Subject: our own welding arm

We build arc-welding cells for makers of frames, racks and trailers. We want our own six-axis MIG/MAG welding robot arm, about 500 a year, as a middle-priced product.

It must carry 6 kg at the tool face and reach 1,495 mm from the base axis to the wrist centre. From base to tool, the axes must reach 160, 160, 160, 300, 300 and 500°/s. The base must turn through at least 300°, and the torch must roll at least 300° each way. We need it to return within ±0.1 mm. The forearm must pass a 250 mm gap between clamps, and nothing near the torch may snag on them. Our hoists lift 250 kg, including the welding equipment but not the wire.

Our pedestals have four M16 bolts on a 320 mm square. Tooling needs a 40 mm pilot and six M4 threads on a 70 mm circle. Our cabinet drives six 220 V servo axes through a 37-pole size 28 power plug, 13 A a pole, and a 55-pole size 22 signal plug.

Welding is at up to 350 A, 60% duty, with 1.2 mm wire and 15 l/min of gas. The arm carries its own 15 kg spool to ISO 544, up to 300 mm across and 103 mm wide.

The cells are dusty and full of spatter, so IP54. On the torch, only the contact tip and wire may be live to the touch. A torch collision must stop the robot. It must know its position after a power cut, and upkeep of that function must not mean teaching it again.

We have machining, plate work and assembly in house, and regular suppliers for castings, forgings, mouldings, gears, heat treatment, coatings, electronics and standard drives.

# The design

## What the stretched arm asks

The hardest case is the arm stretched level with 6 kg on the flange. The payload alone asks up to 6 × 9.81 × (0.610 + 0.725 + 0.140) = 87 N m of J2. With links, wire feeder and torch, my estimate is 551 N m, to be confirmed by weighing and by motor current.

The reach comes from a 160 mm shoulder offset, a 610 mm lower arm, and a forearm set 205 mm above J3 and running 695 mm forward: 160 + 610 + √(205² + 695²) = 1,495 mm.

## Where cable, spool and motors go

| Choice | Taken | Alternative, and why it loses |
|---|---|---|
| Torch cable | Through hollow J4, then between the wrist's cheeks | Outside the forearm, a 21 mm cable bent to 66 mm makes a loop 2 × 66 + 21 = 153 mm across, which catches on clamps |
| Spool | On the turret | On the elbow, 15.75 kg adds 15.75 × 9.81 × 0.61 = 94 N m; J2 would need 645 N m against 600 |
| Wrist motors | Back in the forearm, with belts | A 132 mm motor on J5's input face, 80 mm off centre, would reach 212 mm out; the covers end at 111 mm |
| Lower arm | One arm beside the turret | A fork needs a second support bearing in line; the J2 reducer's own bearings can carry one arm |
| J2 support | Compact 600 N m reducer, no balancer | A standard series of this diameter bears about 400 N m and would need a balancer |

The feeder stays on the elbow, in line with J4, so that the driven wire has a short way to the torch.

## Six drives

| Axis | Gearing | Estimated hold, N m | Rated / peak, N m | Motor rpm at required speed |
|---|---|---|---|---|
| J1 | 78:23 spur, 32.54:1 cycloidal | none | 420 / 1,200 | 2,940 |
| J2 | 121:1 cycloidal | 551 | 600 / 1,500 | 3,230 |
| J3 | 121:1 cycloidal | 195 | 240 / 610 | 3,230 |
| J4 | 2:1 belt, 50:1 strain wave | 20 | 88 / 250 | 5,000 |
| J5 | 42:26 belt, 50:1 strain wave | 16 | 19 / 56 | 4,040 |
| J6 | 1:1 belt, mitre pair, 50:22 spur, 30:1 strain wave | – | 12 / 36 | 5,680 |

J2's 6.4 N m motor gives 6.4 × 121 × 0.8 = 620 N m, so its reducer sets the limit. Power over torque puts the motors' rated speed near 3,000 rpm, so J2 to J6 reach full speed above it, and the J4 to J6 motors must be ordered for a top speed of 6,000 rpm. All six have brakes and absolute encoders. Angular-contact bearings in the cycloidal units and crossed-roller bearings in the strain-wave units carry the links.

The wrist belts are overloaded at the motors' peak. At three times 0.48 N m, a 26-tooth pulley pulls 1.44 / 0.0124 = 116 N, against 120 N of working tension, and the slack side's tension comes on top. Before release, the peak current must be cut or the belts made wider.

## Turning without winding up the cables

Power, signal and welding lines rise through J1 in acetal liners of 44 mm bore. Each has a slack turn in the base, about a metre of free length, to share ±165° of twist.

The J4 guide tube has a 50 mm bore. Inside it, a 30 mm phenolic tube isolates the torch cable from four 5 mm wrist leads. A rotating power connection at the torch keeps J4 and J6 from twisting the cable. A replaceable conduit carries the motor, signal and gas lines from turret to elbow; the welding cable is clipped to the outside of the lower arm.

The 37-pole plug sets the wiring. J2 peaks at 28 A, so J1 and J2 get three poles a phase, 9.3 A each. The other axes peak at 11.4 A or less and take one. With earths, that uses 33 poles.

## Stopping, and keeping position

One degree past J1's range, a lug on the turret meets an aluminium cup on a dowelled steel block. The cup's wall has π/4 × (18² − 13²) = 122 mm² and yields at about 24 kN. Over 16 mm it absorbs 384 J, against an estimated 320 J in the moving arm. A motor still driving at its peak adds 1,200 × 0.016 / 0.182 = 105 J, which is too much: the cups need a thicker wall. A crushed cup is replaced.

Only J1 has a mechanical stop; the other axes rely on software limits. If those fail, J2 or J3 could crush someone outside the expected range, so both need mechanical stops before release, for an energy still to be worked out.

A lithium cell keeps the encoder counts. It sits in its own walled room at the back of the base, behind a small cover, so that it is changed with the controller on.

## A torch that is dead outside

Current passes from a brass socket to a copper neck, a brass tip holder and the contact tip. A phenolic holder, a silicone sleeve and a glass-silicone insulator cover or isolate the rest. A shock sensor between flange and neck opens the stop circuit. The feeder's drive is at welding voltage too, and a hand could touch an open one. So I buy a closed feeder, whose housing, door, motor cap and welding socket insulate, and stand it on insulating standoffs. Its motor cap passes the lower arm with 85 − 72 = 13 mm of air. The housing weighs about 0.4 kg and sits 0.48 m from J2 with the arm stretched: 0.4 × 9.81 × 0.48 = 2 N m, which the 551 N m include.

## Materials and processes at 500 a year

Hundreds of large, hollow links justify patterns but not dies. Castings have 1.2° of draft or more on most outside walls and 3 mm of stock on most machined faces. Small pieces come from bar, tube, plate and sheet, with no more tooling of their own than drill jigs, bending forms and simple cutting dies.

| Pieces | Material | Process |
|---|---|---|
| Base; turret | Cast iron; ductile iron | Sand cast, milled, painted |
| Lower arm, elbow, forearm, belt covers, wrist housing | Aluminium A356 | Sand cast, machined, painted |
| Wrist cheek, junction box | Aluminium 6061-T6 | Milled from plate |
| J1 wheel and pinion, J6 wheel, pinion shaft | 16MnCr5 | Turned, hobbed, case-hardened, ground |
| Seal tube | 16MnCr5 | Turned, case-hardened, ground |
| Cross shaft, sleeve, J6 hub, tool flange | 42CrMo4 | Turned; bearing seats ground |
| J4 shaft and spacer, pulleys, guide tube | Aluminium 6061-T6 | Turned; pulley grooves milled |
| J1 tube; stop block | C45 | Turned; milled |
| Crush cups of the J1 stop | Aluminium 6063-T6 | Turned |
| Lids, plates, feeder tray, spool plate | S235; elbow cover 5052-H32 | Laser cut, bent where needed |
| Pulley flange rings | Stainless 304 | Laser cut, staked on |
| Spool post; spacers | S235; 11SMnPb30 | Sawn box section; turned |
| Cable combs, battery gasket; forearm cover gaskets | NBR; EPDM foam | Die cut |
| J1 liners; torch guide, cable bush, neck holder | Acetal; phenolic laminate | Turned |
| Neck; nozzle | Copper | Bent tube; turned |
| Socket, tip holder; collar | Brass C360 | Turned; milled |
| Spool guard | Acrylic | Laser cut, band bent hot |
| Battery board | FR4 | Made as a circuit board |

Motors, reducers, bearings, seals, belts, mitre gears, feeder, shock sensor, insulator, contact tip and connectors are bought.

## Building and servicing it

The J1 drive goes into the turret, and the J3 and J4 drives into the elbow, on the bench. The turret is lowered onto the base and bolted from below; J2 drive, lower arm, elbow and forearm follow. A register on each reducer output centres its link, and a dowel in a radial slot only clocks it. The wrist is built into the fork, its motors are plugged in before they are fitted, and the belts are tensioned by sliding the motor plates. The harness is laid in as the links go on; torch, feeder and spool come last.

Four M10 eye bolts in the feet lift the folded arm and are then removed. They sit below its centre of gravity, so it could tip over in the slings. Before release, the lifting points must move above that centre, whose height is still to be worked out.

## Verdict against the brief

| Target | Verdict |
|---|---|
| 500 a year, middle price | Processes suit the volume; not costed |
| 6 kg | Open until the arm is weighed. Estimated with the payload's centre at the tool face: J2 551 of 600 N m, J5 16 of 19. J5's spare 3 N m allows 3 / 58.9 = 0.05 m beyond the face; to be tested |
| 1,495 mm reach | Met |
| Axis speeds | Ratios allow them; to be tested under load |
| Base turn 300° | Met, 330° |
| Torch roll 300° each way | Met, 360° |
| ±0.1 mm | To be tested |
| 250 mm gap | Met with the covers facing the clamps, 222 mm; missed when J4 rolls the forearm about 13° to 59° from there, as it is then up to 219 × cos 36° + 159 × sin 36° = 271 mm wide across the covers' bevelled edges. Question to the buyer: may programs keep the covers facing the clamps there, at the cost of some torch angles? If not, the forearm must become slimmer before its pattern is made |
| No snagging | Torch cable enclosed through J4, then between prongs and cheeks; to be tested in a cell |
| 250 kg | Met on estimate, 182.9 kg; to be weighed |
| Pedestal and tool patterns | Met: four 18 mm holes on a 320 mm square; 40 mm pilot, six M4 on a 70 mm circle |
| Cabinet plugs | Power met, 33 of 37 poles used; the signal cores must still be counted against 55 poles |
| 350 A, wire and gas | Parts sized for them; heating and flow to be tested |
| ISO 544 spool | Met; the guard is 338 mm inside, and on a 103 mm wide spool the nut still has 12 mm of thread |
| IP54 | Open: a bare cable window leads from the turret's open tub to the connector block under its lid. It needs a seal round its lines; then to be tested |
| Torch dead outside | Met by layout; insulation to be tested |
| Collision stop | Break contact provided; to be tested |
| Position kept | Met by layout; cell change to be tested |

I accept these trade-offs:
- J5 also turns J6, which the controller must correct.
- A J4 belt change means unplugging the wrist leads and torch cable. That cuts the J5 and J6 encoders off from the cell; zero marks find their motor turn again.
- The wire conduit must be cut to suit each cell, up to 1.7 m for the full range. The 0.7 m arch suits only the folded arm.

One I don't accept yet: the turret-to-elbow conduit bends to about 55 mm at the ends of travel. A highly flexible robot grade rated for that moving bend must be found, or the loop lengthened.

The model doesn't yet include the changes named above: it still lacks mechanical stops on J2 and J3 and the seal in the turret's cable window, and still has the lifting points in the feet, the forearm at its full width, the thin-walled cups, the 6 mm wrist belts, the tight loop of the turret-to-elbow conduit and the 0.7 m arch of wire conduit.

design.py (build123d, millimetres) builds the pieces and their assembly, and ends with product, the parts list, where each made piece names the folder of its shop programs. Its other words: bodies: what moves as one, the first standing still; joins: how the copies of a body hold; joints: a tree, each at 0 in the pose drawn; couples: gears, screws, belts and cables; cables: drawn only; order: each copy with the way it comes from, and how far; show: about six seconds of the product at work; stands: false if it is held, hung or bolted down; mounted: what a wall, door or bench holds; yearly: how many are made in a year; spec: the ratings, loads, sizes and flows of such a product; drives: what moves each axis; tools: tool points with their payload. Part 1 of 6:

FILE: design.py
"""Six-axis hollow-wrist MIG/MAG welding arm, 6 kg payload, 1,495 mm reach, with feeder, spool and torch."""
import math
from bisect import bisect
from functools import cache
from itertools import accumulate
from typing import NamedTuple

from build123d import *

# Links are drawn with X forward, Y to the robot's left and Z up.
# ---------------------------------------------------------------- axes and pose
J2_X, J2_Z = 160, 460           # shoulder, from the foot of J1
ARM = 610                       # J2 to J3
J4_Z = 205                      # forearm axis above J3
WRIST_X = 695                   # wrist centre ahead of J3
FLANGE_Z = -140                 # tool face below the wrist centre
LEAN = 36
STOCK = 3                       # on the machined faces of castings
DRAFT = 1.2

ROBOT = Rot(0, 0, -90)
LOWER = ROBOT * Pos(J2_X, 0, J2_Z) * Rot(0, -LEAN, 0) * Location(Plane((0, 0, 0), x_dir=(0, 0, 1), z_dir=(0, 1, 0)))
ELBOW = ROBOT * Pos(J2_X, 0, J2_Z) * Rot(0, -LEAN, 0) * Pos(0, 0, ARM) * Rot(0, LEAN, 0)
WRIST = ELBOW * Pos(WRIST_X, 0, J4_Z)

PITCH = {3: 0.5, 4: 0.7, 5: 0.8, 6: 1, 8: 1.25, 10: 1.5, 12: 1.75}
CLEAR = {3: 3.4, 4: 4.5, 5: 5.5, 6: 6.6, 8: 9, 10: 11, 12: 13.5}
HEAD = {3: (5.5, 2.5), 4: (7, 3), 5: (8.5, 4), 6: (10, 5), 8: (13, 6), 10: (16, 8), 12: (18, 10)}  # ISO 4762 head and key
LEAD_IN = 0.5
RING_RAMP = 2                   # a seat that an O-ring slides into has a lead-in this long, at 30 degrees
FIT = 0.02                      # a spigot is this much under its seat
PLAY = 0.05                     # a large register is cut this much over its size
GRIP = 0.02                     # the seat of a thin bearing or a dowel is this much under it
BOND = 0.06                     # a spigot that is bonded is this much under its seat
SLIP = 0.03                     # a bearing ring that slides into place has this much play
WAYS = {"+X": (1, 0, 0), "-X": (-1, 0, 0), "+Y": (0, 1, 0), "-Y": (0, -1, 0), "+Z": (0, 0, 1), "-Z": (0, 0, -1)}
CENTRE = [(0, 0)]


# ---------------------------------------------------------------- drawing aids
def point(axis, level, u=0, v=0):
    """A point at a level along an axis; u and v are the other two coordinates in their order."""
    return Vector({"X": (level, u, v), "Y": (u, level, v), "Z": (u, v, level)}[axis[-1]])


def at(side, level, u=0, v=0, spin=0):
    """The place of a part whose own Z points to that side."""
    across = (0, 1, 0) if side[1] == "X" else (1, 0, 0)
    return Location(Plane(point(side, level, u, v), x_dir=across, z_dir=WAYS[side])) * Rot(0, 0, spin)


def sign(side):
    return 1 if side[0] == "+" else -1


def polar(radius, angle, centre=(0, 0)):
    return centre[0] + radius * math.cos(math.radians(angle)), centre[1] + radius * math.sin(math.radians(angle))


def ring(count, pcd, first=0, centre=(0, 0)):
    return [polar(pcd / 2, first + 360 * k / count, centre) for k in range(count)]


def grid(du, dv, centre=(0, 0)):
    return [(centre[0] + a * du / 2, centre[1] + b * dv / 2) for a, b in ((-1, -1), (1, -1), (1, 1), (-1, 1))]


def corners(points, radius=0):
    """An outline from its corners (u, v) or (u, v, radius), as a chain of circles (u, v, r); r is negative in a hollow."""
    if sum(a[0] * b[1] - a[1] * b[0] for a, b in zip(points, [*points[1:], points[0]])) < 0:
        points = points[::-1]
    chain = []
    for before, here, after in zip([points[-1], *points], points, [*points[1:], points[0]]):
        r, p = here[2] if len(here) > 2 else radius, Vector(here[:2])
        a, b = (Vector(before[:2]) - p).normalized(), (Vector(after[:2]) - p).normalized()
        c = p + (a + b) * (r / abs(a.cross(b).Z)) if r else p
        chain.append((c.X, c.Y, math.copysign(r, b.cross(a).Z)))
    return chain


def box(u0, u1, v0, v1, radius=0):
    return corners([(u0, v0), (u1, v0), (u1, v1), (u0, v1)], radius)


def centred(size, centre=(0, 0), radius=0):
    return corners(grid(*size, centre), radius)


def disc(d, centre=(0, 0)):
    return [(*centre, d / 2)]


def slot(a, b, width):
    return [(*a, width / 2), (*b, width / 2)]


def grown(chain, by):
    return [(u, v, r + by) for u, v, r in chain]


def arcs(chain):
    """Start, middle and end of the arc that each circle of a chain gives to the outline; tangents join them."""
    heads = [math.degrees(math.atan2(b[1] - a[1], b[0] - a[0]) + math.asin((a[2] - b[2]) / math.dist(a[:2], b[:2])))
             for a, b in zip(chain, [*chain[1:], chain[0]])]
    out = []
    for (u, v, r), come, go in zip(chain, [heads[-1], *heads], heads):
        sweep = (go - come) % 360 if r > 0 else -((come - go) % 360)
        out.append([polar(r, come + sweep * f - 90, (u, v)) for f in (0, 0.5, 1)])
    return out


def outline(chain, lay):
    """The face inside a chain; lay turns (u, v) into a point."""
    if len(chain) == 1:
        (u, v, r), = chain
        middle, east, north = lay(u, v), lay(u + 1, v), lay(u, v + 1)
        return Face(Wire.make_circle(r, Plane(middle, x_dir=east - middle, z_dir=(east - middle).cross(north - middle))))
    bends, edges = arcs(chain), []
    for bend, following, circle in zip(bends, [*bends[1:], bends[0]], chain):
        if abs(circle[2]) > 1e-6:
            edges.append(Edge.make_three_point_arc(*(lay(*p) for p in bend)))
        edges.append(Edge.make_line(lay(*bend[2]), lay(*following[0])))
    return Face(Wire(edges))


def sketch(axis, level, chain):
    return outline(chain, lambda u, v: point(axis, level, u, v))


def pad(axis, chain, low, high, mode=Mode.ADD, parting=None, edge=(0, 0), draft=DRAFT):
    """Extrudes a chain from low to high. With a parting it is drafted away from that level; edge rounds its two ends."""
    with BuildPart() as made:
        if parting is None:
            extrude(sketch(axis, low, chain), high - low, dir=WAYS["+" + axis])
        else:
            levels = [low, *([parting] if low < parting < high else []), high]
            loft([sketch(axis, h, grown(chain, -abs(h - parting) * math.tan(math.radians(draft)))) for h in levels], ruled=True)
        for end, radius in zip((0, -1), edge):
            if radius:
                fillet(made.faces().sort_by(getattr(Axis, axis))[end].edges(), radius)
    add(made.part, mode=mode)


def bevelled(profile):
    """A profile (r, h) with its chamfers cut: a third number is a radius, or a chamfer if it is negative."""
    out = []
    for before, here, after in zip([profile[-1], *profile], profile, [*profile[1:], profile[0]]):
        if len(here) > 2 and here[2] < 0:
            p = Vector(here[:2])
            out += [tuple(p - (Vector(q[:2]) - p).normalized() * here[2])[:2] for q in (before, after)]
        else:
            out.append(here)
    return out


def round_body(axis, profile, centre=(0, 0)):
    half = outline(corners(bevelled(profile)), lambda r, h: point(axis, h, centre[0] + r, centre[1]))
    return Solid.revolve(half, 360, Axis(point(axis, 0, *centre), WAYS["+" + axis[-1]]))


def spin(profile, axis="Z", centre=(0, 0), mode=Mode.ADD):
    """Revolves a profile (r, h) about an axis."""
    add(round_body(axis, profile, centre), mode=mode)


def tube(bore, d, low, high, edge=0):
    inside = -edge if bore else 0
    return [(bore / 2, low, inside), (d / 2, low, -edge), (d / 2, high, -edge), (bore / 2, high, inside)]


class Cut(NamedTuple):
    """A machined feature whose mouth faces to `side`; it runs from the level `top` to the level `floor`.
    skim: a flat over the rectangle `spots`; pocket: the chain `spots`; slot: `d` wide between the two `spots`;
    clear, seat (a fit, with lead-in), drill, ream, pin (reamed to its end) and tap: round, at `spots`."""
    kind: str
    name: str
    side: str
    spots: list
    d: float
    top: float
    floor: float
    core: float = 0             # the hole that is there before
    pitch: float = 0
    ramp: float = 0             # the length of an O-ring's lead-in

    @property
    def mouth(self):
        """How long a seat's lead-in is, and how wide."""
        return (self.ramp, self.ramp * math.tan(math.radians(30))) if self.ramp else (LEAD_IN, LEAD_IN)

    @property
    def lead(self):
        return self.pitch or PITCH[self.d]

    @property
    def drill(self):
        """Diameter and floor of the drill that goes first."""
        if self.kind == "tap":
            return math.ceil((self.d - self.lead) * 10 - 0.01) / 10, self.floor - sign(self.side) * 3 * self.lead
        return (round(self.d - 0.2, 1), self.floor - sign(self.side)) if self.kind == "ream" else (self.d, self.floor)

    def profile(self):
        r, way = self.d / 2, sign(self.side)
        if self.kind == "clear":
            return tube(0, self.d, self.floor, self.top)
        if self.kind == "seat":
            return [(0, self.floor), (r, self.floor), (r, self.top - way * self.mouth[0]), (r + self.mouth[1], self.top), (0, self.top)]
        d, floor = self.drill
        step = [(d / 2, self.floor), (r, self.floor)] if d != self.d else []
        return [(0, floor - way * 0.3 * d), (d / 2, floor), *step, (r, self.top), (0, self.top)]


def machine(*cuts):
    """Takes the features off the piece that is being built."""
    for cut in cuts:
        if cut.kind in ("skim", "pocket"):
            pad(cut.side[1], box(*cut.spots) if cut.kind == "skim" else cut.spots, *sorted((cut.top, cut.floor)), Mode.SUBTRACT)
        elif cut.kind == "slot":
            pad(cut.side[1], slot(*cut.spots, cut.d), *sorted((cut.top, cut.floor)), Mode.SUBTRACT)
        else:
            with Locations(*(point(cut.side, 0, *spot) for spot in cut.spots)):
                add(round_body(cut.side, cut.profile()), mode=Mode.SUBTRACT)


def threads(*cuts):
    return [{"male": False, "d": c.d, "pitch": c.lead, "from": list(point(c.side, c.top, *s)), "to": list(point(c.side, c.floor, *s))}
            for c in cuts if c.kind == "tap" for s in c.spots]


def threads_in(frame, *cuts):
    """The threads of cuts that lie in a slanted frame."""
    return [thread | {end: [round(c, 3) for c in (frame * Pos(*thread[end])).position] for end in ("from", "to")} for thread in threads(*cuts)]


def stud(d, pitch, start, end):
    return [{"male": True, "d": d, "pitch": pitch, "from": [0, 0, start], "to": [0, 0, end]}]


# ---------------------------------------------------------------- lofted bodies
def section(x, y0, y1, z0, z1, n, mid, slope):
    """The outline across X at x: y0 to y1 wide at height mid, z0 to z1 high, n its fullness; both halves lean in by slope."""
    y, half, edges = (y0 + y1) / 2, (y1 - y0) / 2, []
    for high in (z1 - mid, z0 - mid):
        lean = min(slope * abs(high), 0.6 * half)
        turns = [k * math.pi / 400 for k in range(401)]
        rise = [abs(math.sin(t)) ** (2 / n) if 0 < k < 400 else 0 for k, t in enumerate(turns)]
        fine = [Vector(x, y + (half - lean * r) * math.copysign(abs(math.cos(t)) ** (2 / n), math.cos(t)), mid + high * r) for t, r in zip(turns, rise)]
        run = [0, *accumulate((b - a).length for a, b in zip(fine, fine[1:]))]
        spots = [(bisect(run, s := run[-1] * k / 18) - 1, s) for k in range(1, 18)]
        points = [fine[0], *(fine[i] + (fine[i + 1] - fine[i]) * ((s - run[i]) / (run[i + 1] - run[i])) for i, s in spots), fine[-1]]
        ways = [Vector(0, -lean, way * high).normalized() * (run[-1] / 18) for way in (1, -1)]
        edges.append(Edge.make_spline(points, ways, parameters=list(range(19)), scale=False))
    return Wire(edges)


def barrel(row, depth):
    """Rows that close an end as a barrel about Z."""
    x, y0, y1, z0, z1, n, mid = row
    y, out = (y0 + y1) / 2, []
    for f in (0.12, 0.2, 0.3, 0.4, 0.5, 0.6, 0.7, 0.8, 0.87, 0.93, 0.97, 0.99, 1):
        fz = 1 - (1 - f) ** 4 * 0.6
        out.append((x + depth * (1 - math.sqrt(1 - f * f)), y + (y0 - y) * f, y + (y1 - y) * f, mid + (z0 - mid) * fz, mid + (z1 - mid) * fz, n, mid))
    return out


def even(rows):
    """Rows at even steps, on curves that pass through the given ones without overshoot."""
    steps = [math.hypot(b[0] - a[0], max(abs(v - u) for u, v in zip(a[1:5], b[1:5]))) for a, b in zip(rows, rows[1:])]
    rates = [[(v - u) / h for u, v in zip(a, b)] for a, b, h in zip(rows, rows[1:], steps)]
    slopes = [rates[0], *([2 * p * q / (p + q) if p * q > 0 else 0 for p, q in zip(a, b)] for a, b in zip(rates, rates[1:])), rates[-1]]
    out, count = [], min(max(round(sum(steps) / 18), 20), 44)
    for i in range(count):
        s, k = i * sum(steps) / (count - 1), 0
        while k < len(steps) - 1 and s > steps[k]:
            s, k = s - steps[k], k + 1
        t, h = s / steps[k], steps[k]
        out.append([(1 + 2 * t) * (1 - t) ** 2 * a + t * (1 - t) ** 2 * h * p + t * t * (3 - 2 * t) * b + t * t * (t - 1) * h * q
                    for a, b, p, q in zip(rows[k], rows[k + 1], slopes[k], slopes[k + 1])])
    return out


def body(rows, draft=2.5):
    """A smooth solid along X through rows (x, y0, y1, z0, z1, n, mid)."""
    rows = even(rows)
    near = [(rows[max(k - 1, 0)], rows[min(k + 1, len(rows) - 1)]) for k in range(len(rows))]
    steep = [min(math.hypot(1, max(abs(b[1] - a[1]), abs(b[2] - a[2])) / (b[0] - a[0])), 4) for a, b in near]
    return Solid.make_loft([section(*r, math.tan(math.radians(draft)) * s) for r, s in zip(rows, steep)])


# ---------------------------------------------------------------- teeth
class Gear(NamedTuple):
    module: float
    teeth: int
    backlash: float

    @property
    def radius(self):
        return self.module * self.teeth / 2

    @property
    def tip(self):
        return self.radius + self.module


def flank(gear):
    """Radius and half angle of a 20 degree involute tooth, from root to tip."""
    base, root = gear.radius * math.cos(math.radians(20)), gear.radius - 1.25 * gear.module
    involute = lambda r: math.sqrt(max((r / base) ** 2 - 1, 0)) - math.acos(min(base / r, 1))
    half = (math.pi * gear.module - 2 * gear.backlash) / (4 * gear.radius) + involute(gear.radius)
    return [(r, math.degrees(half - involute(r))) for r in (root + (gear.tip + 0.1 - root) * k / 5 for k in range(6))]


def cut_teeth(gear, low, high):
    """Cuts the gaps of a spur gear about Z; a tooth stands on +X."""
    step = 360 / gear.teeth
    with BuildSketch(Plane.XY.offset(low)) as gaps:
        with BuildLine():
            sides = [Spline(*(polar(r, way * (step / 2 - half)) for r, half in flank(gear))) for way in (-1, 1)]
            Line(sides[0] @ 0, sides[1] @ 0)
            Polyline(sides[0] @ 1, (gear.tip + 1, 0), sides[1] @ 1)
        make_face()
    gap = Solid.extrude(gaps.sketch.face(), (0, 0, high - low))
    with PolarLocations(0, gear.teeth, step / 2):
        add(gap, mode=Mode.SUBTRACT)


class Pulley(NamedTuple):
    """A timing pulley, 3GT or HTD 5M."""
    pitch: int
    teeth: int

    @property
    def belt(self):
        return {3: "3GT", 5: "HTD 5M"}[self.pitch]

    @property
    def tip(self):
        return round(self.pitch * self.teeth / math.tau - {3: 0.38, 5: 0.57}[self.pitch], 2)

    @property
    def groove(self):
        """Radius of a groove, and the radius that its centre lies on."""
        return {3: (0.85, self.tip - 0.3), 5: (1.6, self.tip - 0.6)}[self.pitch]


def cut_grooves(pulley, low, high):
    radius, centre = pulley.groove
    groove = Solid.extrude(sketch("Z", low, slot((centre, 0), (centre + 1, 0), 2 * radius)), (0, 0, high - low))
    with PolarLocations(0, pulley.teeth):
        add(groove, mode=Mode.SUBTRACT)


# ---------------------------------------------------------------- bought drives
class Motor(NamedTuple):
    """An AC servo: flange face at z = 0, shaft up, plugs toward +X."""
    frame: float
    flange: float
    pilot: float
    pilot_h: float
    pcd: float
    screw: int
    shaft: float
    shaft_l: float
    key: float                  # 0: a flat for a set screw
    stator: float               # where stator, brake and encoder cap end behind the flange face
    brake: float
    length: float
    cap: float
    plug: tuple                 # diameter and height
    grams: int

    def spots(self, centre=(0, 0)):
        return ring(4, self.pcd, 45, centre)

    @property
    def plugs(self):
        """The power plug and the encoder plug: height above the axis of the lead's outlet, and distance behind the flange."""
        return (self.frame / 2 + 0.6 * self.plug[1], self.stator - self.plug[0]), ((self.cap if self.frame > 100 else self.frame - 1) / 2 + 0.6 * self.plug[1], (self.brake + self.length) / 2)


J1_MOTOR = Motor(130, 12, 110, 6, 145, 8, 22, 55, 6, 105, 150, 188, 86, (30, 42), 7400)
J2_MOTOR = Motor(130, 12, 110, 6, 145, 8, 22, 55, 6, 112, 184, 230, 86, (30, 48), 9600)
J3_MOTOR = Motor(80, 8, 70, 3, 90, 6, 19, 35, 6, 105, 156, 186, 74, (16, 14), 3700)
J4_MOTOR = Motor(60, 7, 50, 3, 70, 5, 14, 30, 0, 90, 126, 152, 54, (14, 8), 1800)
WRIST_MOTOR = Motor(40, 6, 30, 2.5, 46, 4, 8, 25, 0, 76, 110, 132, 37, (10, 7), 820)
KEY_TOP, FLAT = 2.5, 0.5        # a key stands proud of its shaft; a flat lies under it


class Reducer(NamedTuple):
    """A reducer unit: z = 0 is the input side of its flange, and the output face looks up."""
    ratio: float
    flange: float
    flange_h: float
    pilot: float
    pilot_h: float
    pcd: float
    count: int
    screw: int
    out: float
    out_h: float
    out_pcd: float
    out_count: int
    out_screw: int
    bore: float
    inner: float                # cycloidal: where the case ends; strain wave: diameter of the wave generator
    grams: int

    def spots(self, centre=(0, 0)):
        return ring(self.count, self.pcd, 180 / self.count, centre)

    def out_spots(self, centre=(0, 0)):
        return ring(self.out_count, self.out_pcd, 180 / self.out_count, centre)

    @property
    def out_threads(self):
        return Cut("tap", "output", "+Z", self.out_spots(), self.out_screw, self.out_h, self.out_h - 2 * self.out_screw - 2)


J1_GEAR = Reducer(32.54, 222, 22, 182, 14, 204, 8, 10, 160, 48, 128, 8, 12, 57, 42, 14600)
J2_GEAR = Reducer(121, 190, 35, 160, 15, 175, 16, 8, 130, 59, 96, 6, 12, 42, 50, 9300)
J3_GEAR = Reducer(121, 145, 22, 124, 18, 135, 16, 6, 100, 47, 66, 6, 10, 32, 38, 4700)
J4_GEAR = Reducer(50, 140, 26, 118, 14, 130, 12, 5, 116, 45, 96, 8, 6, 58, 84, 3900)
J5_GEAR = Reducer(50, 90, 12, 66, 9, 84, 12, 3, 70, 36, 62, 16, 3, 0, 48, 1300)
J6_GEAR = Reducer(30, 110, 12, 90, 17, 101, 8, 4, 88, 22, 70, 6, 4, 30, 60, 1250)
INPUT_HUBS = {J4_GEAR: 76, J5_GEAR: 16, J6_GEAR: 46}  # the wave generator's hub runs in an end cover; those of J4 and J5 have a lip seal, that of J6 is open to the gear room's grease
REGISTER = 3                    # an output face sits this deep in the link that it carries
DOWEL_L = {3: 10, 4: 10, 6: 16, 8: 16, 10: 30}  # ISO 2338
DOWEL_FLOAT = 1                 # a dowel that only keeps a piece from turning stands in a slot, with this much room each way
OUTPUT_DOWELS = {J1_GEAR: (8, 64), J2_GEAR: (8, 48), J3_GEAR: (6, 33), J4_GEAR: (6, 48), J5_GEAR: (4, 20), J6_GEAR: (4, -26)}  # diameter and radius of the dowel that clocks each link


def dowel_slot(gear, side, face, centre=(0, 0)):
    """The radial slot in a link for the dowel that stands in its reducer's output: the register centres the link, and the dowel only clocks it."""
    d, radius = OUTPUT_DOWELS[gear]
    return Cut("slot", "slot for the output dowel", side, [polar(radius + way * DOWEL_FLOAT, 0, centre) for way in (-1, 1)], d + FIT, face, face - sign(side) * (DOWEL_L[d] / 2 + 1))


class Bearing(NamedTuple):
    bore: float
    d: float
    width: float


J1_BEARING, J4_BEARING = Bearing(65, 85, 10), Bearing(75, 95, 10)  # 6813 and 6815
WRIST_BEARING, SHAFT_BEARING = Bearing(40, 52, 7), Bearing(8, 19, 6)  # 6808 and 698
J1_SEAL, J2_SEAL, J3_SEAL, J6_SEAL = Bearing(55, 70, 8), Bearing(40, 62, 8), Bearing(30, 47, 7), Bearing(28, 40, 7)  # DIN 3760
CROSS_SEAL = Bearing(10, 19, 4)  # it shuts the mitre gear room off from the belt
CORD, CORD_GROOVE = 2.5, (3.3, 2)  # O-rings, and width and depth of their grooves: squeezed 20%, filled to 75%
FACE_RINGS = {J1_GEAR: 85, J2_GEAR: 60, J3_GEAR: 42}  # they lie inside the carriers' bolt circles
WASHERS = {4: (4.3, 9, 0.8), 6: (6.4, 12, 1.6), 10: (10.5, 20, 2), 12: (13, 24, 2.5)}  # ISO 7089
SEAL_WASHERS = {6: (6.7, 11, 1), 8: (8.7, 14, 1)}  # bonded seals under the input gears' screws keep the grease from the motors
GREASE = (8, 1)                 # DIN 906 M8 x 1 plugs

# ---------------------------------------------------------------- base
BASE_D, BASE_TOP, BASE_PARTING = 336, 143, 8
BOLT_SQUARE, FOOT_TOP = 320, 25
FOOT = corners([(140, -52), (226, -39, 20), (263, 0, 12), (226, 39, 20), (140, 52)], 4)
DECK, J1_FACE = (48, 62), 66
BOX_BACK, BOX_HALF, BOX_TOP, HUMP = -280, 125, 125, (-226, 96, 165)
PLATE, PLATE_T = (-112, 112, 14, 120), 6
PLATE_SPOTS = [(y, z) for y in (-104, 0, 104) for z in (21, 113)]
# The J1 stop is a dowelled steel block with a soft aluminium cup on each flank of its nose, which the turret's lug meets a degree past the range.
# A cup crushes at about 24 kN over 16 mm, 380 J, and is then renewed; lug, nose and dowels bear more than 40 kN
STOP_Z, STOP_X, STOP_HALF = (BOX_TOP - 3, BOX_TOP + 20), (-219, -198, -175), 44  # STOP_X: its back, the root of its nose and the tip, which stays clear of the turret's cast rim
STOP_SPOTS, STOP_DOWELS = (grid(0, span, (sum(STOP_X[:2]) / 2, 0))[1:3] for span in (32, 68))
STOP_LUG = (171, 191, BOX_TOP + 4, 11)  # the lug's two radii, its lower end and half its width
BUFFER_D, BUFFER_BORE, BUFFER_L, BUFFER_BASE = 18, 13, 25, 2
BUFFER_R, BUFFER_Z, BUFFER_SPLAY, BUFFER_SEAT = 182, BOX_TOP + 12, 11, 27  # a cup stands square to the lug at half its crush; its seat lies this far behind the lug's middle then
BUFFER_FRAMES = [Rot(0, 0, -way * BUFFER_SPLAY) * at(side, -way * BUFFER_SEAT, -BUFFER_R, BUFFER_Z) for way, side in ((-1, "-Y"), (1, "+Y"))]
BUFFER = [(CLEAR[4] / 2, 0), (BUFFER_D / 2, 0, -0.3), (BUFFER_D / 2, BUFFER_L, -1), (BUFFER_BORE / 2, BUFFER_L), (BUFFER_BORE / 2, BUFFER_BASE), (CLEAR[4] / 2, BUFFER_BASE)]
NOSE_ROOT, NOSE_TIP = (-x * math.tan(math.radians(BUFFER_SPLAY)) - BUFFER_SEAT / math.cos(math.radians(BUFFER_SPLAY)) for x in STOP_X[1:])
STOP_SIDE = [(STOP_X[0], STOP_HALF, 5), (STOP_X[1], STOP_HALF, 3), (STOP_X[1], NOSE_ROOT, 6.5), (STOP_X[2], NOSE_TIP, 1)]
STOP_CORNERS = [(x, way * y, r) for way in (-1, 1) for x, y, r in STOP_SIDE[::-way]]
STOP = corners(STOP_CORNERS)
STOP_HOLES = [Cut("drill", "screws", "+Z", STOP_SPOTS, CLEAR[10], STOP_Z[1], STOP_Z[0] - 1), Cut("ream", "dowels", "+Z", STOP_DOWELS, 10 + FIT, STOP_Z[1], STOP_Z[0] - 1)]
STOP_THREAD = Cut("tap", "buffer", "+Z", CENTRE, 4, 0, -7.5)
FLOOR_SPOTS = grid(BOLT_SQUARE, BOLT_SQUARE)
DOWEL_SPOTS = ring(2, 492, -45)
# The robot is hoisted, folded, by four M10 swivel eye bolts in its feet (300 kg each), which are taken out once it stands
LIFTING_SPOTS = grid(258, 292)
TUBE_BORE, TUBE_FLANGE, TUBE_TOP = 48, 64, 199
# J1's grease goes in over the wheel, and leaves under the carrier by a sump inside the face O-ring and a pipe to a plug in the drum
SUMP_D, SUMP_FLOOR, SUMP_OUTLET, DRAIN_Z, DRAIN_Y = 80, J1_FACE - 4, (0, -35), 37, (-BASE_D / 2, -146)
BELLY_D, BELLY_Z, BELLY_T, BELLY_SPOTS = 322, 7, 2, ring(4, 308, 45)  # a sunk plate shuts the underside, and the harness lies on it
BASE_DRAINS = Cut("drill", "drains", "+Z", ring(8, 240, 22.5), 9, DECK[1], DECK[0] - 1)
BASE_UNDER = [
    Cut("skim", "standing face", "-Z", (-190, 190, -190, 190), 0, -STOCK, 0),
    Cut("clear", "face under the carrier screws", "-Z", CENTRE, 152, DECK[0] - STOCK, DECK[0], 48),
    Cut("drill", "M16 floor bolts", "-Z", FLOOR_SPOTS, 18, 0, FOOT_TOP + STOCK),
    Cut("ream", "floor dowels", "-Z", DOWEL_SPOTS, 8, 0, FOOT_TOP + STOCK),
    Cut("drill", "carrier screws", "-Z", J1_GEAR.out_spots(), CLEAR[12], DECK[0], J1_FACE + 8),
    Cut("clear", "room for the belly plate", "-Z", CENTRE, BELLY_D + 2, 0, BELLY_Z, 288),
    Cut("tap", "belly plate screws", "-Z", BELLY_SPOTS, 4, BELLY_Z, BELLY_Z + 11)]
BASE_ABOVE = [
    Cut("clear", "top of the boss", "+Z", CENTRE, 196, J1_FACE + REGISTER + STOCK, J1_FACE + REGISTER, 48),
    Cut("seat", "carrier register", "+Z", CENTRE, J1_GEAR.out + PLAY, J1_FACE + REGISTER, J1_FACE, 48),
    Cut("clear", "sump and tube flange", "+Z", CENTRE, SUMP_D, J1_FACE, SUMP_FLOOR, 48),
    Cut("seat", "tube seat", "+Z", CENTRE, J1_SEAL.bore, SUMP_FLOOR, DECK[0] - 1, 48),
    Cut("clear", "washer faces", "+Z", FLOOR_SPOTS, 32, FOOT_TOP + 1, FOOT_TOP - 2, 18),
    Cut("clear", "eye bolt faces", "+Z", LIFTING_SPOTS, 28, FOOT_TOP + 1, FOOT_TOP - 2),
    Cut("pocket", "stop seat", "+Z", box(STOP_X[0] - 2, STOP_X[2] + 3, -STOP_HALF - 2, STOP_HALF + 2, 7), 0, BOX_TOP + 1, STOP_Z[0]),
    Cut("tap", "stop screws", "+Z", STOP_SPOTS, 10, STOP_Z[0], STOP_Z[0] - 21),
    Cut("ream", "stop dowels", "+Z", STOP_DOWELS, 10 - GRIP, STOP_Z[0], STOP_Z[0] - DOWEL_L[10] / 2),
    dowel_slot(J1_GEAR, "+Z", J1_FACE)]
# The hump on the rear box is the battery's own room, walled off from the mains and welding terminals
BATTERY_AT, BATTERY_WINDOW, BATTERY_COVER_SIZE, BATTERY_GASKET_T, BATTERY_GAP = (0, 142), (116, 30), (146, 42), 1.5, 1.25
BATTERY_SPOTS, BATTERY_WAY = grid(132, 24, BATTERY_AT), (-250, -60)
BASE_EARTH, BASE_EARTH_X = (-80, 93), -240
BASE_REAR = [
    Cut("skim", "connector face", "-X", (-130, 130, 0, 170), 0, BOX_BACK - 6, BOX_BACK),
    Cut("tap", "connector plate screws", "-X", PLATE_SPOTS, 5, BOX_BACK, BOX_BACK + 11),
    Cut("tap", "battery cover screws", "-X", BATTERY_SPOTS, 4, BOX_BACK, BOX_BACK + 10),
    Cut("clear", "earth face", "-X", [BASE_EARTH], 22, BASE_EARTH_X - STOCK, BASE_EARTH_X),
    Cut("tap", "earth screw", "-X", [BASE_EARTH], 6, BASE_EARTH_X, BASE_EARTH_X + 8)]
BASE_ZERO = Cut("pin", "J1 zero pin", "-Y", [(0, 130)], 6, -166, -159)  # under the turret's gauge screws
BASE_JIG = [Cut("tap", "J1 grease outlet", "-Z", [SUMP_OUTLET], GREASE[0], DECK[0], SUMP_FLOOR, pitch=GREASE[1]),
            Cut("tap", "J1 grease drain", "-Y", [(0, DRAIN_Z)], GREASE[0], *DRAIN_Y, pitch=GREASE[1]),
            Cut("tap", "eye bolts", "+Z", LIFTING_SPOTS, 10, FOOT_TOP - 2, 0)]
POWER_AT, SIGNAL_AT, WELD_AT, GAS_AT, EARTH_AT = (0, 58), (-62, 54), (52, 54), (76, 88), (-78, 92)
SOCKETS = {"power": (44.5, 39.7, 50.8), "signal": (35, 31.8, 39.7)}  # shell, square of the screws and flange: MIL-DTL-5015 size 28, MIL-DTL-26482 size 22
SOCKET_T, WELD_THREAD, GAS_THREAD = 3.2, (20, 1.5), (10, 1)
BOARD, BOARD_HOLES, BOARD_STAND = (108, 24, 1.6), (100, 16), 8
BATTERY_IN = BOX_BACK - BATTERY_GAP
BATTERY_THREADS = Cut("tap", "board pillars", "-X", grid(*BOARD_HOLES, BATTERY_AT), 3, BATTERY_IN - PLATE_T, BATTERY_IN)
PLATE_THREADS = [
    Cut("tap", "socket screws", "-X", grid(*[SOCKETS["power"][1]] * 2, POWER_AT) + grid(*[SOCKETS["signal"][1]] * 2, SIGNAL_AT), 3, BOX_BACK - PLATE_T, BOX_BACK),
    Cut("tap", "earth screw", "-X", [EARTH_AT], 6, BOX_BACK - PLATE_T, BOX_BACK)]
WINDOW, COMB_X, COMB_T, COMB_Z = (-57, 57, 16.5, DECK[0] - 2), -160, 5, 30  # the cable window in the drum, and two combs in it
RUBBER_GRIP = 1.5               # rubber in a cored window is this much over it all round
# The trunk is a corrugated conduit of size 25: its cores and the gas hose fill half of its 20 mm bore.
TRUNK, WELDING, TORCH_CABLE, CONDUIT, POWER_LEAD, LEAD, GAS_HOSE = 25, 14, 21, 13, 8, 5, 6
SIGNAL_LOOM, POWER_LOOM = 18, 14  # braided sleeves through J1: encoder, brake and feeder cores round the gas hose; motor and earth cores
COMB_HOLES = {"signal": (-40, SIGNAL_LOOM), "power": (-19, POWER_LOOM), "welding": (0, WELDING)}
J1_TUBE = [(TUBE_BORE / 2, DECK[0], -1), ((J1_SEAL.bore - BOND) / 2, DECK[0], -1), ((J1_SEAL.bore - BOND) / 2, SUMP_FLOOR),
           (TUBE_FLANGE / 2, SUMP_FLOOR, -0.3), (TUBE_FLANGE / 2, J1_FACE - 0.3, -0.3), (J1_SEAL.bore / 2, J1_FACE - 0.3),
           (J1_SEAL.bore / 2, TUBE_TOP, -1), (TUBE_BORE / 2, TUBE_TOP, -1)]
LINER_BORE, LINER_D, LINER_L, LINER_BELL = 44, 54, (TUBE_TOP - DECK[0] - 1) / 2, 4.5  # one is pressed into each end of the tube; its bell mouth passes the seal
J1_LINER = [(LINER_BORE / 2, -LINER_L, -0.5), (TUBE_BORE / 2 - 0.1, -LINER_L, -0.5), (TUBE_BORE / 2 - 0.1, -26), (TUBE_BORE / 2 + 0.045, -25), (TUBE_BORE / 2 + 0.045, 0),
            (LINER_D / 2, 0), (LINER_D / 2, 5), (LINER_BORE / 2, 5, LINER_BELL)]

# ---------------------------------------------------------------- turret
J2 = (J2_X, J2_Z)
J1_CASE = J1_FACE + J1_GEAR.out_h
WHEEL, PINION = Gear(2, 78, 0.08), Gear(2, 23, 0.08)
J1_MOTOR_AT, J1_MOTOR_Z = (-WHEEL.radius - PINION.radius, 0), 195
RIM_D, RIM_Z, DRUM_D, DRUM_TOP = 346, (146, 167), 330, 250
SKIRT_RIB = (22, 150)           # width and lower edge
RING_D, RING_Y, RECESS_D = 204, (-43, 35), 178
WALL_TOP, SHELF_TOP, LID_T = 352, 305, 4
TUB_BACK, TUB_LEFT, MIDDLE_WALL = -222, 76, (-82, -72)
SHELF = [(TUB_BACK + 3, -146), (-100, -150), (148, -178)]
LID = corners([(TUB_BACK + 3, -84), *SHELF, (150, -84)], 8)
LID_SPOTS = [(-213, -94), (-212, -138), (-90, -145.5), (20, -158), (141, -170), (144, -94)]
HARNESS_AT, HARNESS_PITCH, GLAND_AT, CLIP_AT = (100, -140), (44, 28), (-183, 257), (104, 288)
CLIP_SLANT = 45                 # the welding cable leaves its clip forward and up, so that its loop keeps a radius of 3.5 diameters with the arm right back
POST_X, POST_Y, POST_SECTION, POST_Z = -30, 100, (50, 30, 4), (255, 565)
POST_SPOTS = [(POST_X, 270), (POST_X, 296)]
GEAR_ROOF, WHEEL_Z = 160, (138, 154)
WHEEL_HUB, WHEEL_SPOTS = 104, ring(6, 88)
J1_GREASE, J2_GREASE = [polar(64, 50)], [(J2_X + 75, J2_Z)]
LOOM_CLIPS, CLIP_PILLAR = {"welding": (-5, -60), "power": (20, -60), "signal": (44, -50)}, 30  # over the tube, each line is clamped to the turret on a pillar
TURRET_TERMINALS, TURRET_EARTH = (36, -114), (8, 52)  # the trunk's plug hangs under the lid
ZERO_LUG = J2_Z + 119
TURRET_UNDER = [
    Cut("clear", "J1 case face", "-Z", CENTRE, 242, J1_CASE - STOCK, J1_CASE, 176),
    Cut("seat", "J1 case pilot", "-Z", CENTRE, J1_GEAR.pilot + PLAY, J1_CASE, J1_CASE + J1_GEAR.pilot_h + 2, 168, ramp=RING_RAMP),
    Cut("clear", "face round the bearing", "-Z", CENTRE, 104, GEAR_ROOF - STOCK, GEAR_ROOF, 52),
    Cut("seat", "centre gear bearing", "-Z", CENTRE, J1_BEARING.d + SLIP, GEAR_ROOF, GEAR_ROOF + J1_BEARING.width, 52),
    Cut("clear", "inner ring relief", "-Z", CENTRE, J1_BEARING.d - 7, GEAR_ROOF + J1_BEARING.width, GEAR_ROOF + 13, 52),
    Cut("clear", "tube passage", "-Z", CENTRE, 58, GEAR_ROOF + 13, J1_MOTOR_Z + STOCK + 1, 52),
    Cut("tap", "J1 case screws", "-Z", J1_GEAR.spots(), J1_GEAR.screw, J1_CASE, J1_CASE + 21)]
TURRET_ABOVE = [
    Cut("skim", "lid face", "+Z", (-226, 156, -184, -83), 0, SHELF_TOP + 8, SHELF_TOP),
    Cut("skim", "J1 motor face", "+Z", (-170, 48, -68, 68), 0, J1_MOTOR_Z + STOCK, J1_MOTOR_Z),
    Cut("clear", "J1 motor O-ring", "+Z", [J1_MOTOR_AT], J1_MOTOR.pilot + 2 * CORD_GROOVE[0], J1_MOTOR_Z, J1_MOTOR_Z - CORD_GROOVE[1], 90),
    Cut("seat", "J1 motor pilot", "+Z", [J1_MOTOR_AT], J1_MOTOR.pilot + 2 * FIT, J1_MOTOR_Z - CORD_GROOVE[1], J1_MOTOR_Z - 7, 90),
    Cut("seat", "tube seal", "+Z", CENTRE, J1_SEAL.d, J1_MOTOR_Z, J1_MOTOR_Z - J1_SEAL.width, 58),
    Cut("tap", "J1 motor screws", "+Z", J1_MOTOR.spots(J1_MOTOR_AT), J1_MOTOR.screw, J1_MOTOR_Z, J1_MOTOR_Z - 16),
    Cut("tap", "lid screws", "+Z", LID_SPOTS, 4, SHELF_TOP, SHELF_TOP - 10)]
TURRET_RIGHT = [
    Cut("clear", "J2 case face", "-Y", [J2], RING_D + 2, RING_Y[0] - STOCK, RING_Y[0], 154),
    Cut("seat", "J2 case pilot", "-Y", [J2], J2_GEAR.pilot + PLAY, RING_Y[0], RING_Y[0] + J2_GEAR.pilot_h + 2, 140, ramp=RING_RAMP),
    Cut("tap", "J2 case screws", "-Y", J2_GEAR.spots(J2), J2_GEAR.screw, RING_Y[0], RING_Y[0] + 18),
    Cut("clear", "gland face", "-Y", [GLAND_AT], 46, -155, -150),
    Cut("tap", "welding cable gland", "-Y", [GLAND_AT], 25, -150, -128, pitch=1.5),
    Cut("clear", "clip face", "-Y", [CLIP_AT], 24, -180, -176),
    Cut("tap", "cable clip", "-Y", [CLIP_AT], 6, -176, -158)]
TURRET_LEFT = [
    Cut("clear", "J2 motor face", "+Y", [J2], RECESS_D - 8, STOCK, 0, 42),
    Cut("seat", "J2 motor pilot", "+Y", [J2], J2_MOTOR.pilot + 2 * FIT, 0, -7, 42),
    Cut("seat", "J2 input seal", "+Y", [J2], J2_SEAL.d, -7, -9 - J2_SEAL.width, 42),
    Cut("clear", "J2 input passage", "+Y", [J2], 48, -9 - J2_SEAL.width, -30, 42),
    Cut("tap", "J2 motor screws", "+Y", J2_MOTOR.spots(J2), J2_MOTOR.screw, 0, -16),
    Cut("tap", "J2 grease port", "+Y", J2_GREASE, GREASE[0], 0, -28, pitch=GREASE[1]),
    Cut("skim", "post pad", "+Y", (POST_X - 34, POST_X + 34, POST_Z[0] - 1, 312), 0, POST_Y + STOCK, POST_Y),
    Cut("tap", "post screws", "+Y", POST_SPOTS, 8, POST_Y, POST_Y - 18),
    Cut("tap", "J1 zero gauge screws", "+Y", grid(28, 0, (0, 164))[:2], 6, 182, 170)]
TURRET_JIG = [
    Cut("tap", "J1 grease inlet", "+Z", J1_GREASE, GREASE[0], 182, GEAR_ROOF - 3, pitch=GREASE[1]),
    Cut("tap", "clip pillars", "+Z", list(LOOM_CLIPS.values()), 6, J1_MOTOR_Z, J1_MOTOR_Z - 11),
    Cut("tap", "earth screw", "+Z", [TURRET_EARTH], 6, J1_MOTOR_Z, J1_MOTOR_Z - 8),
    Cut("drill", "drains", "-Z", ring(2, 276, 78), 8, 166, 178),
    Cut("pin", "J2 zero pin", "-Y", [(J2_X, ZERO_LUG)], 6, -40, -26),
    Cut("drill", "J2 zero gauge", "-Y", grid(26, 0, (J2_X, ZERO_LUG))[:2], 4, -40, -26),
    Cut("tap", "J1 zero gauge screws", "-Y", grid(28, 0, (0, 164))[:2], 6, -182, -170)]
J1_WHEEL = [(29, WHEEL_Z[0] + REGISTER, -0.5), ((WHEEL_HUB + FIT) / 2, WHEEL_Z[0] + REGISTER), ((WHEEL_HUB + FIT) / 2, WHEEL_Z[0], -0.5),
            (WHEEL.tip, WHEEL_Z[0], -0.5), (WHEEL.tip, WHEEL_Z[1], -0.5), (35.5, WHEEL_Z[1]), (35.5, GEAR_ROOF), (J1_BEARING.bore / 2, GEAR_ROOF),
            (J1_BEARING.bore / 2, GEAR_ROOF + J1_BEARING.width, -0.5), (29, GEAR_ROOF + J1_BEARING.width, -0.5)]
WHEEL_HOLES = [Cut("drill", "hub screws", "+Z", WHEEL_SPOTS, CLEAR[6], WHEEL_Z[1], WHEEL_Z[0]),
               Cut("clear", "screw heads", "+Z", WHEEL_SPOTS, 11, WHEEL_Z[1], WHEEL_Z[1] - 6, CLEAR[6])]
PINION_Z, PINION_HUB = (137, 156, 184), 38
J1_PINION = [((J1_MOTOR.shaft + FIT) / 2, PINION_Z[0], -0.5), (PINION.tip, PINION_Z[0], -0.5), (PINION.tip, PINION_Z[1], -0.5), (PINION_HUB / 2, PINION_Z[1]),
             (PINION_HUB / 2, PINION_Z[2], -0.5), ((J1_MOTOR.shaft + FIT) / 2, PINION_Z[2], -0.5)]
PINION_KEYWAY = J1_MOTOR.shaft / 2 + KEY_TOP + 0.3
PINION_SCREW = Cut("tap", "set screw on the key", "+X", [(0, 172)], 5, PINION_HUB / 2, 9)

# ---------------------------------------------------------------- lower arm: X from J2 to J3, Y forward, Z to the left
ARM_PARTING, ARM_WALL, ARM_FULL = -122, 8, 7
ARM_ROWS = [(x, *sides, ARM_FULL, ARM_PARTING) for x, *sides in (
    (-82, -82, 82, -150, -100), (14, -83, 81, -153, -100), (66, -85, 69, -164, -99), (130, -87, 56, -168, -92), (200, -88, 46, -168, -87),
    (320, -87, 39, -166, -85), (450, -81, 38, -162, -85), (545, -69, 45, -157, -85), (598, -61, 59, -146, -85), (ARM + 60, -60, 60, -140, -85))]
J2_HUB = RING_Y[0] - J2_GEAR.out_h + REGISTER
J3_CASE = -32
J3_HUB = J3_CASE - J3_GEAR.out_h + REGISTER
J3 = (ARM, 0)
HUB_FLOORS = (-122, -97)
ARM_RECESSES = [[(0, 0, 68), (62, -52, 8), (62, 42, 8)], [(ARM, 0, 48), (ARM - 54, 26, 8), (ARM - 54, -44, 8)]]
ARM_CLIPS, ARM_CLIP_Z = [(140, -56), (500, -44)], -166
ARM_EARTH = polar(24, 60)
# Near each axis a swivelling clamp grips the trunk and holds it clear of the window, so that the spans outside hardly change: its stud, and the way out of the arm
TRUNK_CLIPS = [((17, 6), -150), ((ARM - 18, 0), 30)]
# The floor of each hub ramps down into the arm, and the lip over it is bevelled
ARM_THROATS = [(corners([(46, -128.5), (56, -121.5, 14), (74, -109, 8), (84, -109), (84, -153), (75, -154.5, 6), (68, -162), (46, -162)]), -52, 42),
               (corners([(ARM - 42, -103), (ARM - 52, -95.5, 10), (ARM - 68, -95), (ARM - 68, -145), (ARM - 64, -148.5), (ARM - 60, -153), (ARM - 42, -153)]), -42, 24)]
ARM_INNER = [
    Cut("clear", "J2 hub face", "+Z", CENTRE, 152, J2_HUB + STOCK, J2_HUB),
    Cut("seat", "J2 carrier register", "+Z", CENTRE, J2_GEAR.out + PLAY, J2_HUB, J2_HUB - REGISTER),
    Cut("clear", "J3 hub face", "+Z", [J3], 118, J3_HUB + STOCK, J3_HUB),
    Cut("seat", "J3 carrier register", "+Z", [J3], J3_GEAR.out + PLAY, J3_HUB, J3_HUB - REGISTER),
    dowel_slot(J2_GEAR, "+Z", J2_HUB - REGISTER),
    dowel_slot(J3_GEAR, "+Z", J3_HUB - REGISTER, J3)]
ARM_OUTER = [
    Cut("clear", "face under the J2 screws", "-Z", CENTRE, 122, HUB_FLOORS[0] - STOCK, HUB_FLOORS[0]),
    Cut("clear", "face under the J3 screws", "-Z", [J3], 88, HUB_FLOORS[1] - STOCK, HUB_FLOORS[1]),
    Cut("clear", "clip faces", "-Z", ARM_CLIPS, 22, ARM_CLIP_Z - STOCK, ARM_CLIP_Z)]
DIMPLE = 5                      # each grease drain lies between two dimples
ARM_DRAINS = [Cut("tap", "grease drain", "-Z", [spot], GREASE[0], floor + DIMPLE, hub - REGISTER - DIMPLE, pitch=GREASE[1])
              for spot, floor, hub in zip(((0, 0), J3), HUB_FLOORS, (J2_HUB, J3_HUB))]
ARM_JIG = [
    Cut("drill", "J2 carrier screws", "-Z", J2_GEAR.out_spots(), CLEAR[12], HUB_FLOORS[0], J2_HUB),
    Cut("drill", "J3 carrier screws", "-Z", J3_GEAR.out_spots(J3), CLEAR[10], HUB_FLOORS[1], J3_HUB),
    Cut("tap", "cable clips", "-Z", ARM_CLIPS, 6, ARM_CLIP_Z, ARM_CLIP_Z + 12),
    *(Cut("tap", "trunk clip", "-Z", [spot], 6, floor, floor + 10) for (spot, _), floor in zip(TRUNK_CLIPS, HUB_FLOORS)),
    Cut("pin", "J2 zero pin", "+Z", [(ZERO_LUG - J2_Z, 0)], 6, -80, -88),
    Cut("pin", "J3 zero pin", "+Z", [(ARM - 95, 0)], 6, -58, -70),
    Cut("drill", "J3 zero gauge", "+Z", grid(0, 26, (ARM - 95, 0))[1:3], 4, -58, -68),
    Cut("tap", "earth screw", "-Z", [ARM_EARTH], 6, HUB_FLOORS[0], HUB_FLOORS[0] + 8)]

# ---------------------------------------------------------------- elbow: origin on J3
J4 = (0, J4_Z)
BARREL_D, BARREL_X = 156, (22, 232)
J4_CASE = 192
ELBOW_RING, ELBOW_LEFT, J3_MOTOR_Y = 152, 52, 28
BLOCK_Y, BLOCK_Z, BLOCK_X = (-72, 80), 86, 192
J4_BIG, J4_SMALL, J4_BELT_X = Pulley(5, 56), Pulley(5, 28), (41, 50)
J4_MOTOR_AT, J4_MOTOR_X = (128, J4_Z), 64
BELT_CASE = corners([(0, J4_Z - 59), (177, J4_Z - 54, 14), (177, J4_Z + 54, 14), (0, J4_Z + 59)])
J4_PLATE, J4_PLATE_SPOTS = (74, 86, 5), grid(58, 74, J4_MOTOR_AT)

J4_BEARING_X, RETAINER, RETAINER_SPOTS = J4_MOTOR_X, (89, 116, 4), ring(4, 106, 0, J4)  # a ring shuts the bearing's outer ring in against its shoulder
J4_WINDOW = (66, 62)            # the motor passes it, and its plate covers it all round
J4_LUG = 87                     # the zero pin of J4 lies this far under the axis
BELT_COVER_T = 3
BELT_COVER = [(-40, 120, 12), (40, 120, 12), (80, 137, -12), (163, J4_Z - 40, 14), (163, J4_Z + 40, 14), (70, J4_Z + 71, -15), (*J4, BARREL_D / 2)]
BELT_COVER_SPOTS = [(-40, 118), (40, 118), (108, J4_Z - 50), (108, J4_Z + 50), *(polar(71, a, J4) for a in (65, 135, 195))]
TRAY_Z, TRAY_SPOTS, TRAY_DOWELS = 84, grid(49, 32, (-37.5, 0)), [(-68, 0), (-4, 0)]  # the dowels keep the feeder in line with J4
CAP_AT, CAP_Y, CAP_SQUARE = (90, 120), -75, 46
JUNCTION, JUNCTION_Y, JUNCTION_WALL = (80, 186, 94, 146), 122, 8
JUNCTION_SPOTS = grid(92, 38, (133, 120))
TERMINAL_SIZE, TERMINAL_PITCH, TERMINAL_FOOT, TERMINAL_AT = (62, 24, 16), 50, 6.5, (133, 120)
TERMINAL_Y, TERMINAL_SPOTS = JUNCTION_Y - JUNCTION_WALL - TERMINAL_SIZE[2], grid(TERMINAL_PITCH, 0, TERMINAL_AT)[:2]
TERMINAL_Z = tuple(TERMINAL_AT[1] + way * TERMINAL_SIZE[1] / 2 for way in (-1, 1))
TOP_PADS, TOP_PAD_Z = (52, 122), 292
J3_GREASE, ELBOW_EARTH = [(-49, 0)], (72, J4_Z)
ELBOW_RIGHT = [
    Cut("clear", "J3 case face", "-Y", CENTRE, ELBOW_RING + 4, J3_CASE - STOCK, J3_CASE, 112),
    Cut("seat", "J3 case pilot", "-Y", CENTRE, J3_GEAR.pilot + PLAY, J3_CASE, J3_CASE + J3_GEAR.pilot_h + 2, 112, ramp=RING_RAMP),
    Cut("tap", "J3 case screws", "-Y", J3_GEAR.spots(), J3_GEAR.screw, J3_CASE, J3_CASE + 15),
    Cut("skim", "harness pad", "-Y", (54, 126, 80, 154), 0, CAP_Y - STOCK, CAP_Y),
    Cut("clear", "harness passage", "-Y", [CAP_AT], 34, CAP_Y, -30),
    Cut("tap", "harness elbow screws", "-Y", grid(CAP_SQUARE, CAP_SQUARE, CAP_AT), 5, CAP_Y, CAP_Y + 14)]
ELBOW_LEFT_CUTS = [
    Cut("clear", "J3 motor face", "+Y", CENTRE, 108, J3_MOTOR_Y + STOCK, J3_MOTOR_Y, 28),
    Cut("seat", "J3 motor pilot", "+Y", CENTRE, J3_MOTOR.pilot + 2 * FIT, J3_MOTOR_Y, J3_MOTOR_Y - 4, 28),
    Cut("seat", "J3 input seal", "+Y", CENTRE, J3_SEAL.d, J3_MOTOR_Y - 4, J3_MOTOR_Y - 6 - J3_SEAL.width, 28),
    Cut("clear", "J3 input passage", "+Y", CENTRE, 36, J3_MOTOR_Y - 6 - J3_SEAL.width, 6, 28),
    Cut("tap", "J3 motor screws", "+Y", J3_MOTOR.spots(), J3_MOTOR.screw, J3_MOTOR_Y, J3_MOTOR_Y - 14),
    Cut("tap", "J3 grease port", "+Y", J3_GREASE, GREASE[0], J3_MOTOR_Y, 5, pitch=GREASE[1]),
    Cut("skim", "junction box face", "+Y", (77, 198, 80, 152), 0, BLOCK_Y[1] + STOCK, BLOCK_Y[1]),
    Cut("tap", "junction box screws", "+Y", JUNCTION_SPOTS, 4, BLOCK_Y[1], BLOCK_Y[1] - 10)]
ELBOW_FRONT = [
    Cut("clear", "barrel end", "+X", [J4], BARREL_D + 4, BARREL_X[1] + STOCK, BARREL_X[1], 134),
    Cut("clear", "room for the J4 flange", "+X", [J4], J4_GEAR.flange + 1, BARREL_X[1], J4_CASE, 112),
    Cut("seat", "J4 reducer pilot", "+X", [J4], J4_GEAR.pilot + PLAY, J4_CASE, 168, 112),
    Cut("tap", "J4 reducer screws", "+X", J4_GEAR.spots(J4), J4_GEAR.screw, J4_CASE, J4_CASE - 12)]
ELBOW_REAR = [
    Cut("skim", "belt cover face", "-X", (-82, 182, 88, 290), 0, BARREL_X[0] - 6, BARREL_X[0]),
    Cut("clear", "face round the bearing", "-X", [J4], RETAINER[1] + 4, J4_MOTOR_X - STOCK, J4_MOTOR_X, 89),
    Cut("seat", "J4 input bearing", "-X", [J4], J4_BEARING.d + FIT, J4_MOTOR_X, J4_BEARING_X + J4_BEARING.width, 89),
    Cut("pocket", "motor plate seat", "-X", box(86, 170, J4_Z - 45, J4_Z + 45, 7), 0, J4_MOTOR_X - STOCK, J4_MOTOR_X),
    Cut("clear", "way for the motor's plugs", "-X", [(J4_MOTOR_AT[0], J4_Z - J4_WINDOW[1] / 2)], 19, J4_MOTOR_X, 76),
    Cut("pocket", "motor window", "-X", centred(J4_WINDOW, J4_MOTOR_AT, 7), 0, J4_MOTOR_X, 76),
    Cut("clear", "earth face", "-X", [ELBOW_EARTH], 34, J4_MOTOR_X - STOCK, J4_MOTOR_X),
    Cut("tap", "earth screw", "-X", [ELBOW_EARTH], 6, J4_MOTOR_X, J4_MOTOR_X + 8),
    Cut("tap", "motor plate screws", "-X", J4_PLATE_SPOTS, 4, J4_MOTOR_X, J4_MOTOR_X + 12),
    Cut("tap", "retainer screws", "-X", RETAINER_SPOTS, 4, J4_MOTOR_X, J4_MOTOR_X + 10),
    Cut("tap", "belt cover screws", "-X", BELT_COVER_SPOTS, 4, BARREL_X[0], BARREL_X[0] + 11)]
ELBOW_ABOVE = [
    Cut("skim", "tray seat", "+Z", (-86, 14, -40, 58), 0, TRAY_Z + STOCK + 1, TRAY_Z),
    Cut("tap", "tray screws", "+Z", TRAY_SPOTS, 6, TRAY_Z, TRAY_Z - 14),
    Cut("skim", "accessory pads", "+Z", (34, 140, -48, 48), 0, TOP_PAD_Z + STOCK, TOP_PAD_Z),
    Cut("tap", "accessory screws", "+Z", [(x, y) for x in TOP_PADS for y in (-30, 30)], 6, TOP_PAD_Z, TOP_PAD_Z - 11)]
ELBOW_JIG = [Cut("pin", "J3 zero pin", "-Y", [(0, -95)], 6, -12, 4), Cut("drill", "J3 zero gauge", "-Y", grid(26, 0, (0, -95))[:2], 4, -12, 4),
             Cut("pin", "J4 zero pin", "+X", [(0, J4_Z - J4_LUG)], 6, BARREL_X[1] - 1, BARREL_X[1] - 13),
             Cut("pin", "tray dowels", "+Z", TRAY_DOWELS, 4 - GRIP, TRAY_Z, TRAY_Z - 6)]
J4_SHAFT_X, J4_SHAFT_FLANGE = (49, 162, 170), 100
J4_FLANGE_SPOTS, J4_PULLEY_SPOTS = ring(6, 90), ring(6, 67)
J4_SHAFT = [(J4_GEAR.bore / 2, J4_SHAFT_X[0], -0.5), (J4_BEARING.bore / 2, J4_SHAFT_X[0], -0.5), (J4_BEARING.bore / 2, J4_BEARING_X + J4_BEARING.width),
            (40, J4_BEARING_X + J4_BEARING.width, -0.3), (40, J4_SHAFT_X[1]), (J4_SHAFT_FLANGE / 2, J4_SHAFT_X[1], -0.5), (J4_SHAFT_FLANGE / 2, J4_SHAFT_X[2], -0.5),
            ((70 + FIT) / 2, J4_SHAFT_X[2], -0.5), ((70 + FIT) / 2, J4_SHAFT_X[2] - REGISTER), (J4_GEAR.bore / 2, J4_SHAFT_X[2] - REGISTER, -0.5)]
J4_SHAFT_HOLES = [Cut("drill", "wave generator screws", "+Z", J4_FLANGE_SPOTS, CLEAR[4], J4_SHAFT_X[2], J4_SHAFT_X[1] - 1),
                  Cut("tap", "pulley screws", "-Z", J4_PULLEY_SPOTS, 3, J4_SHAFT_X[0], J4_SHAFT_X[0] + 11)]
J4_PULLEY_X = (39, 40.5, 52)
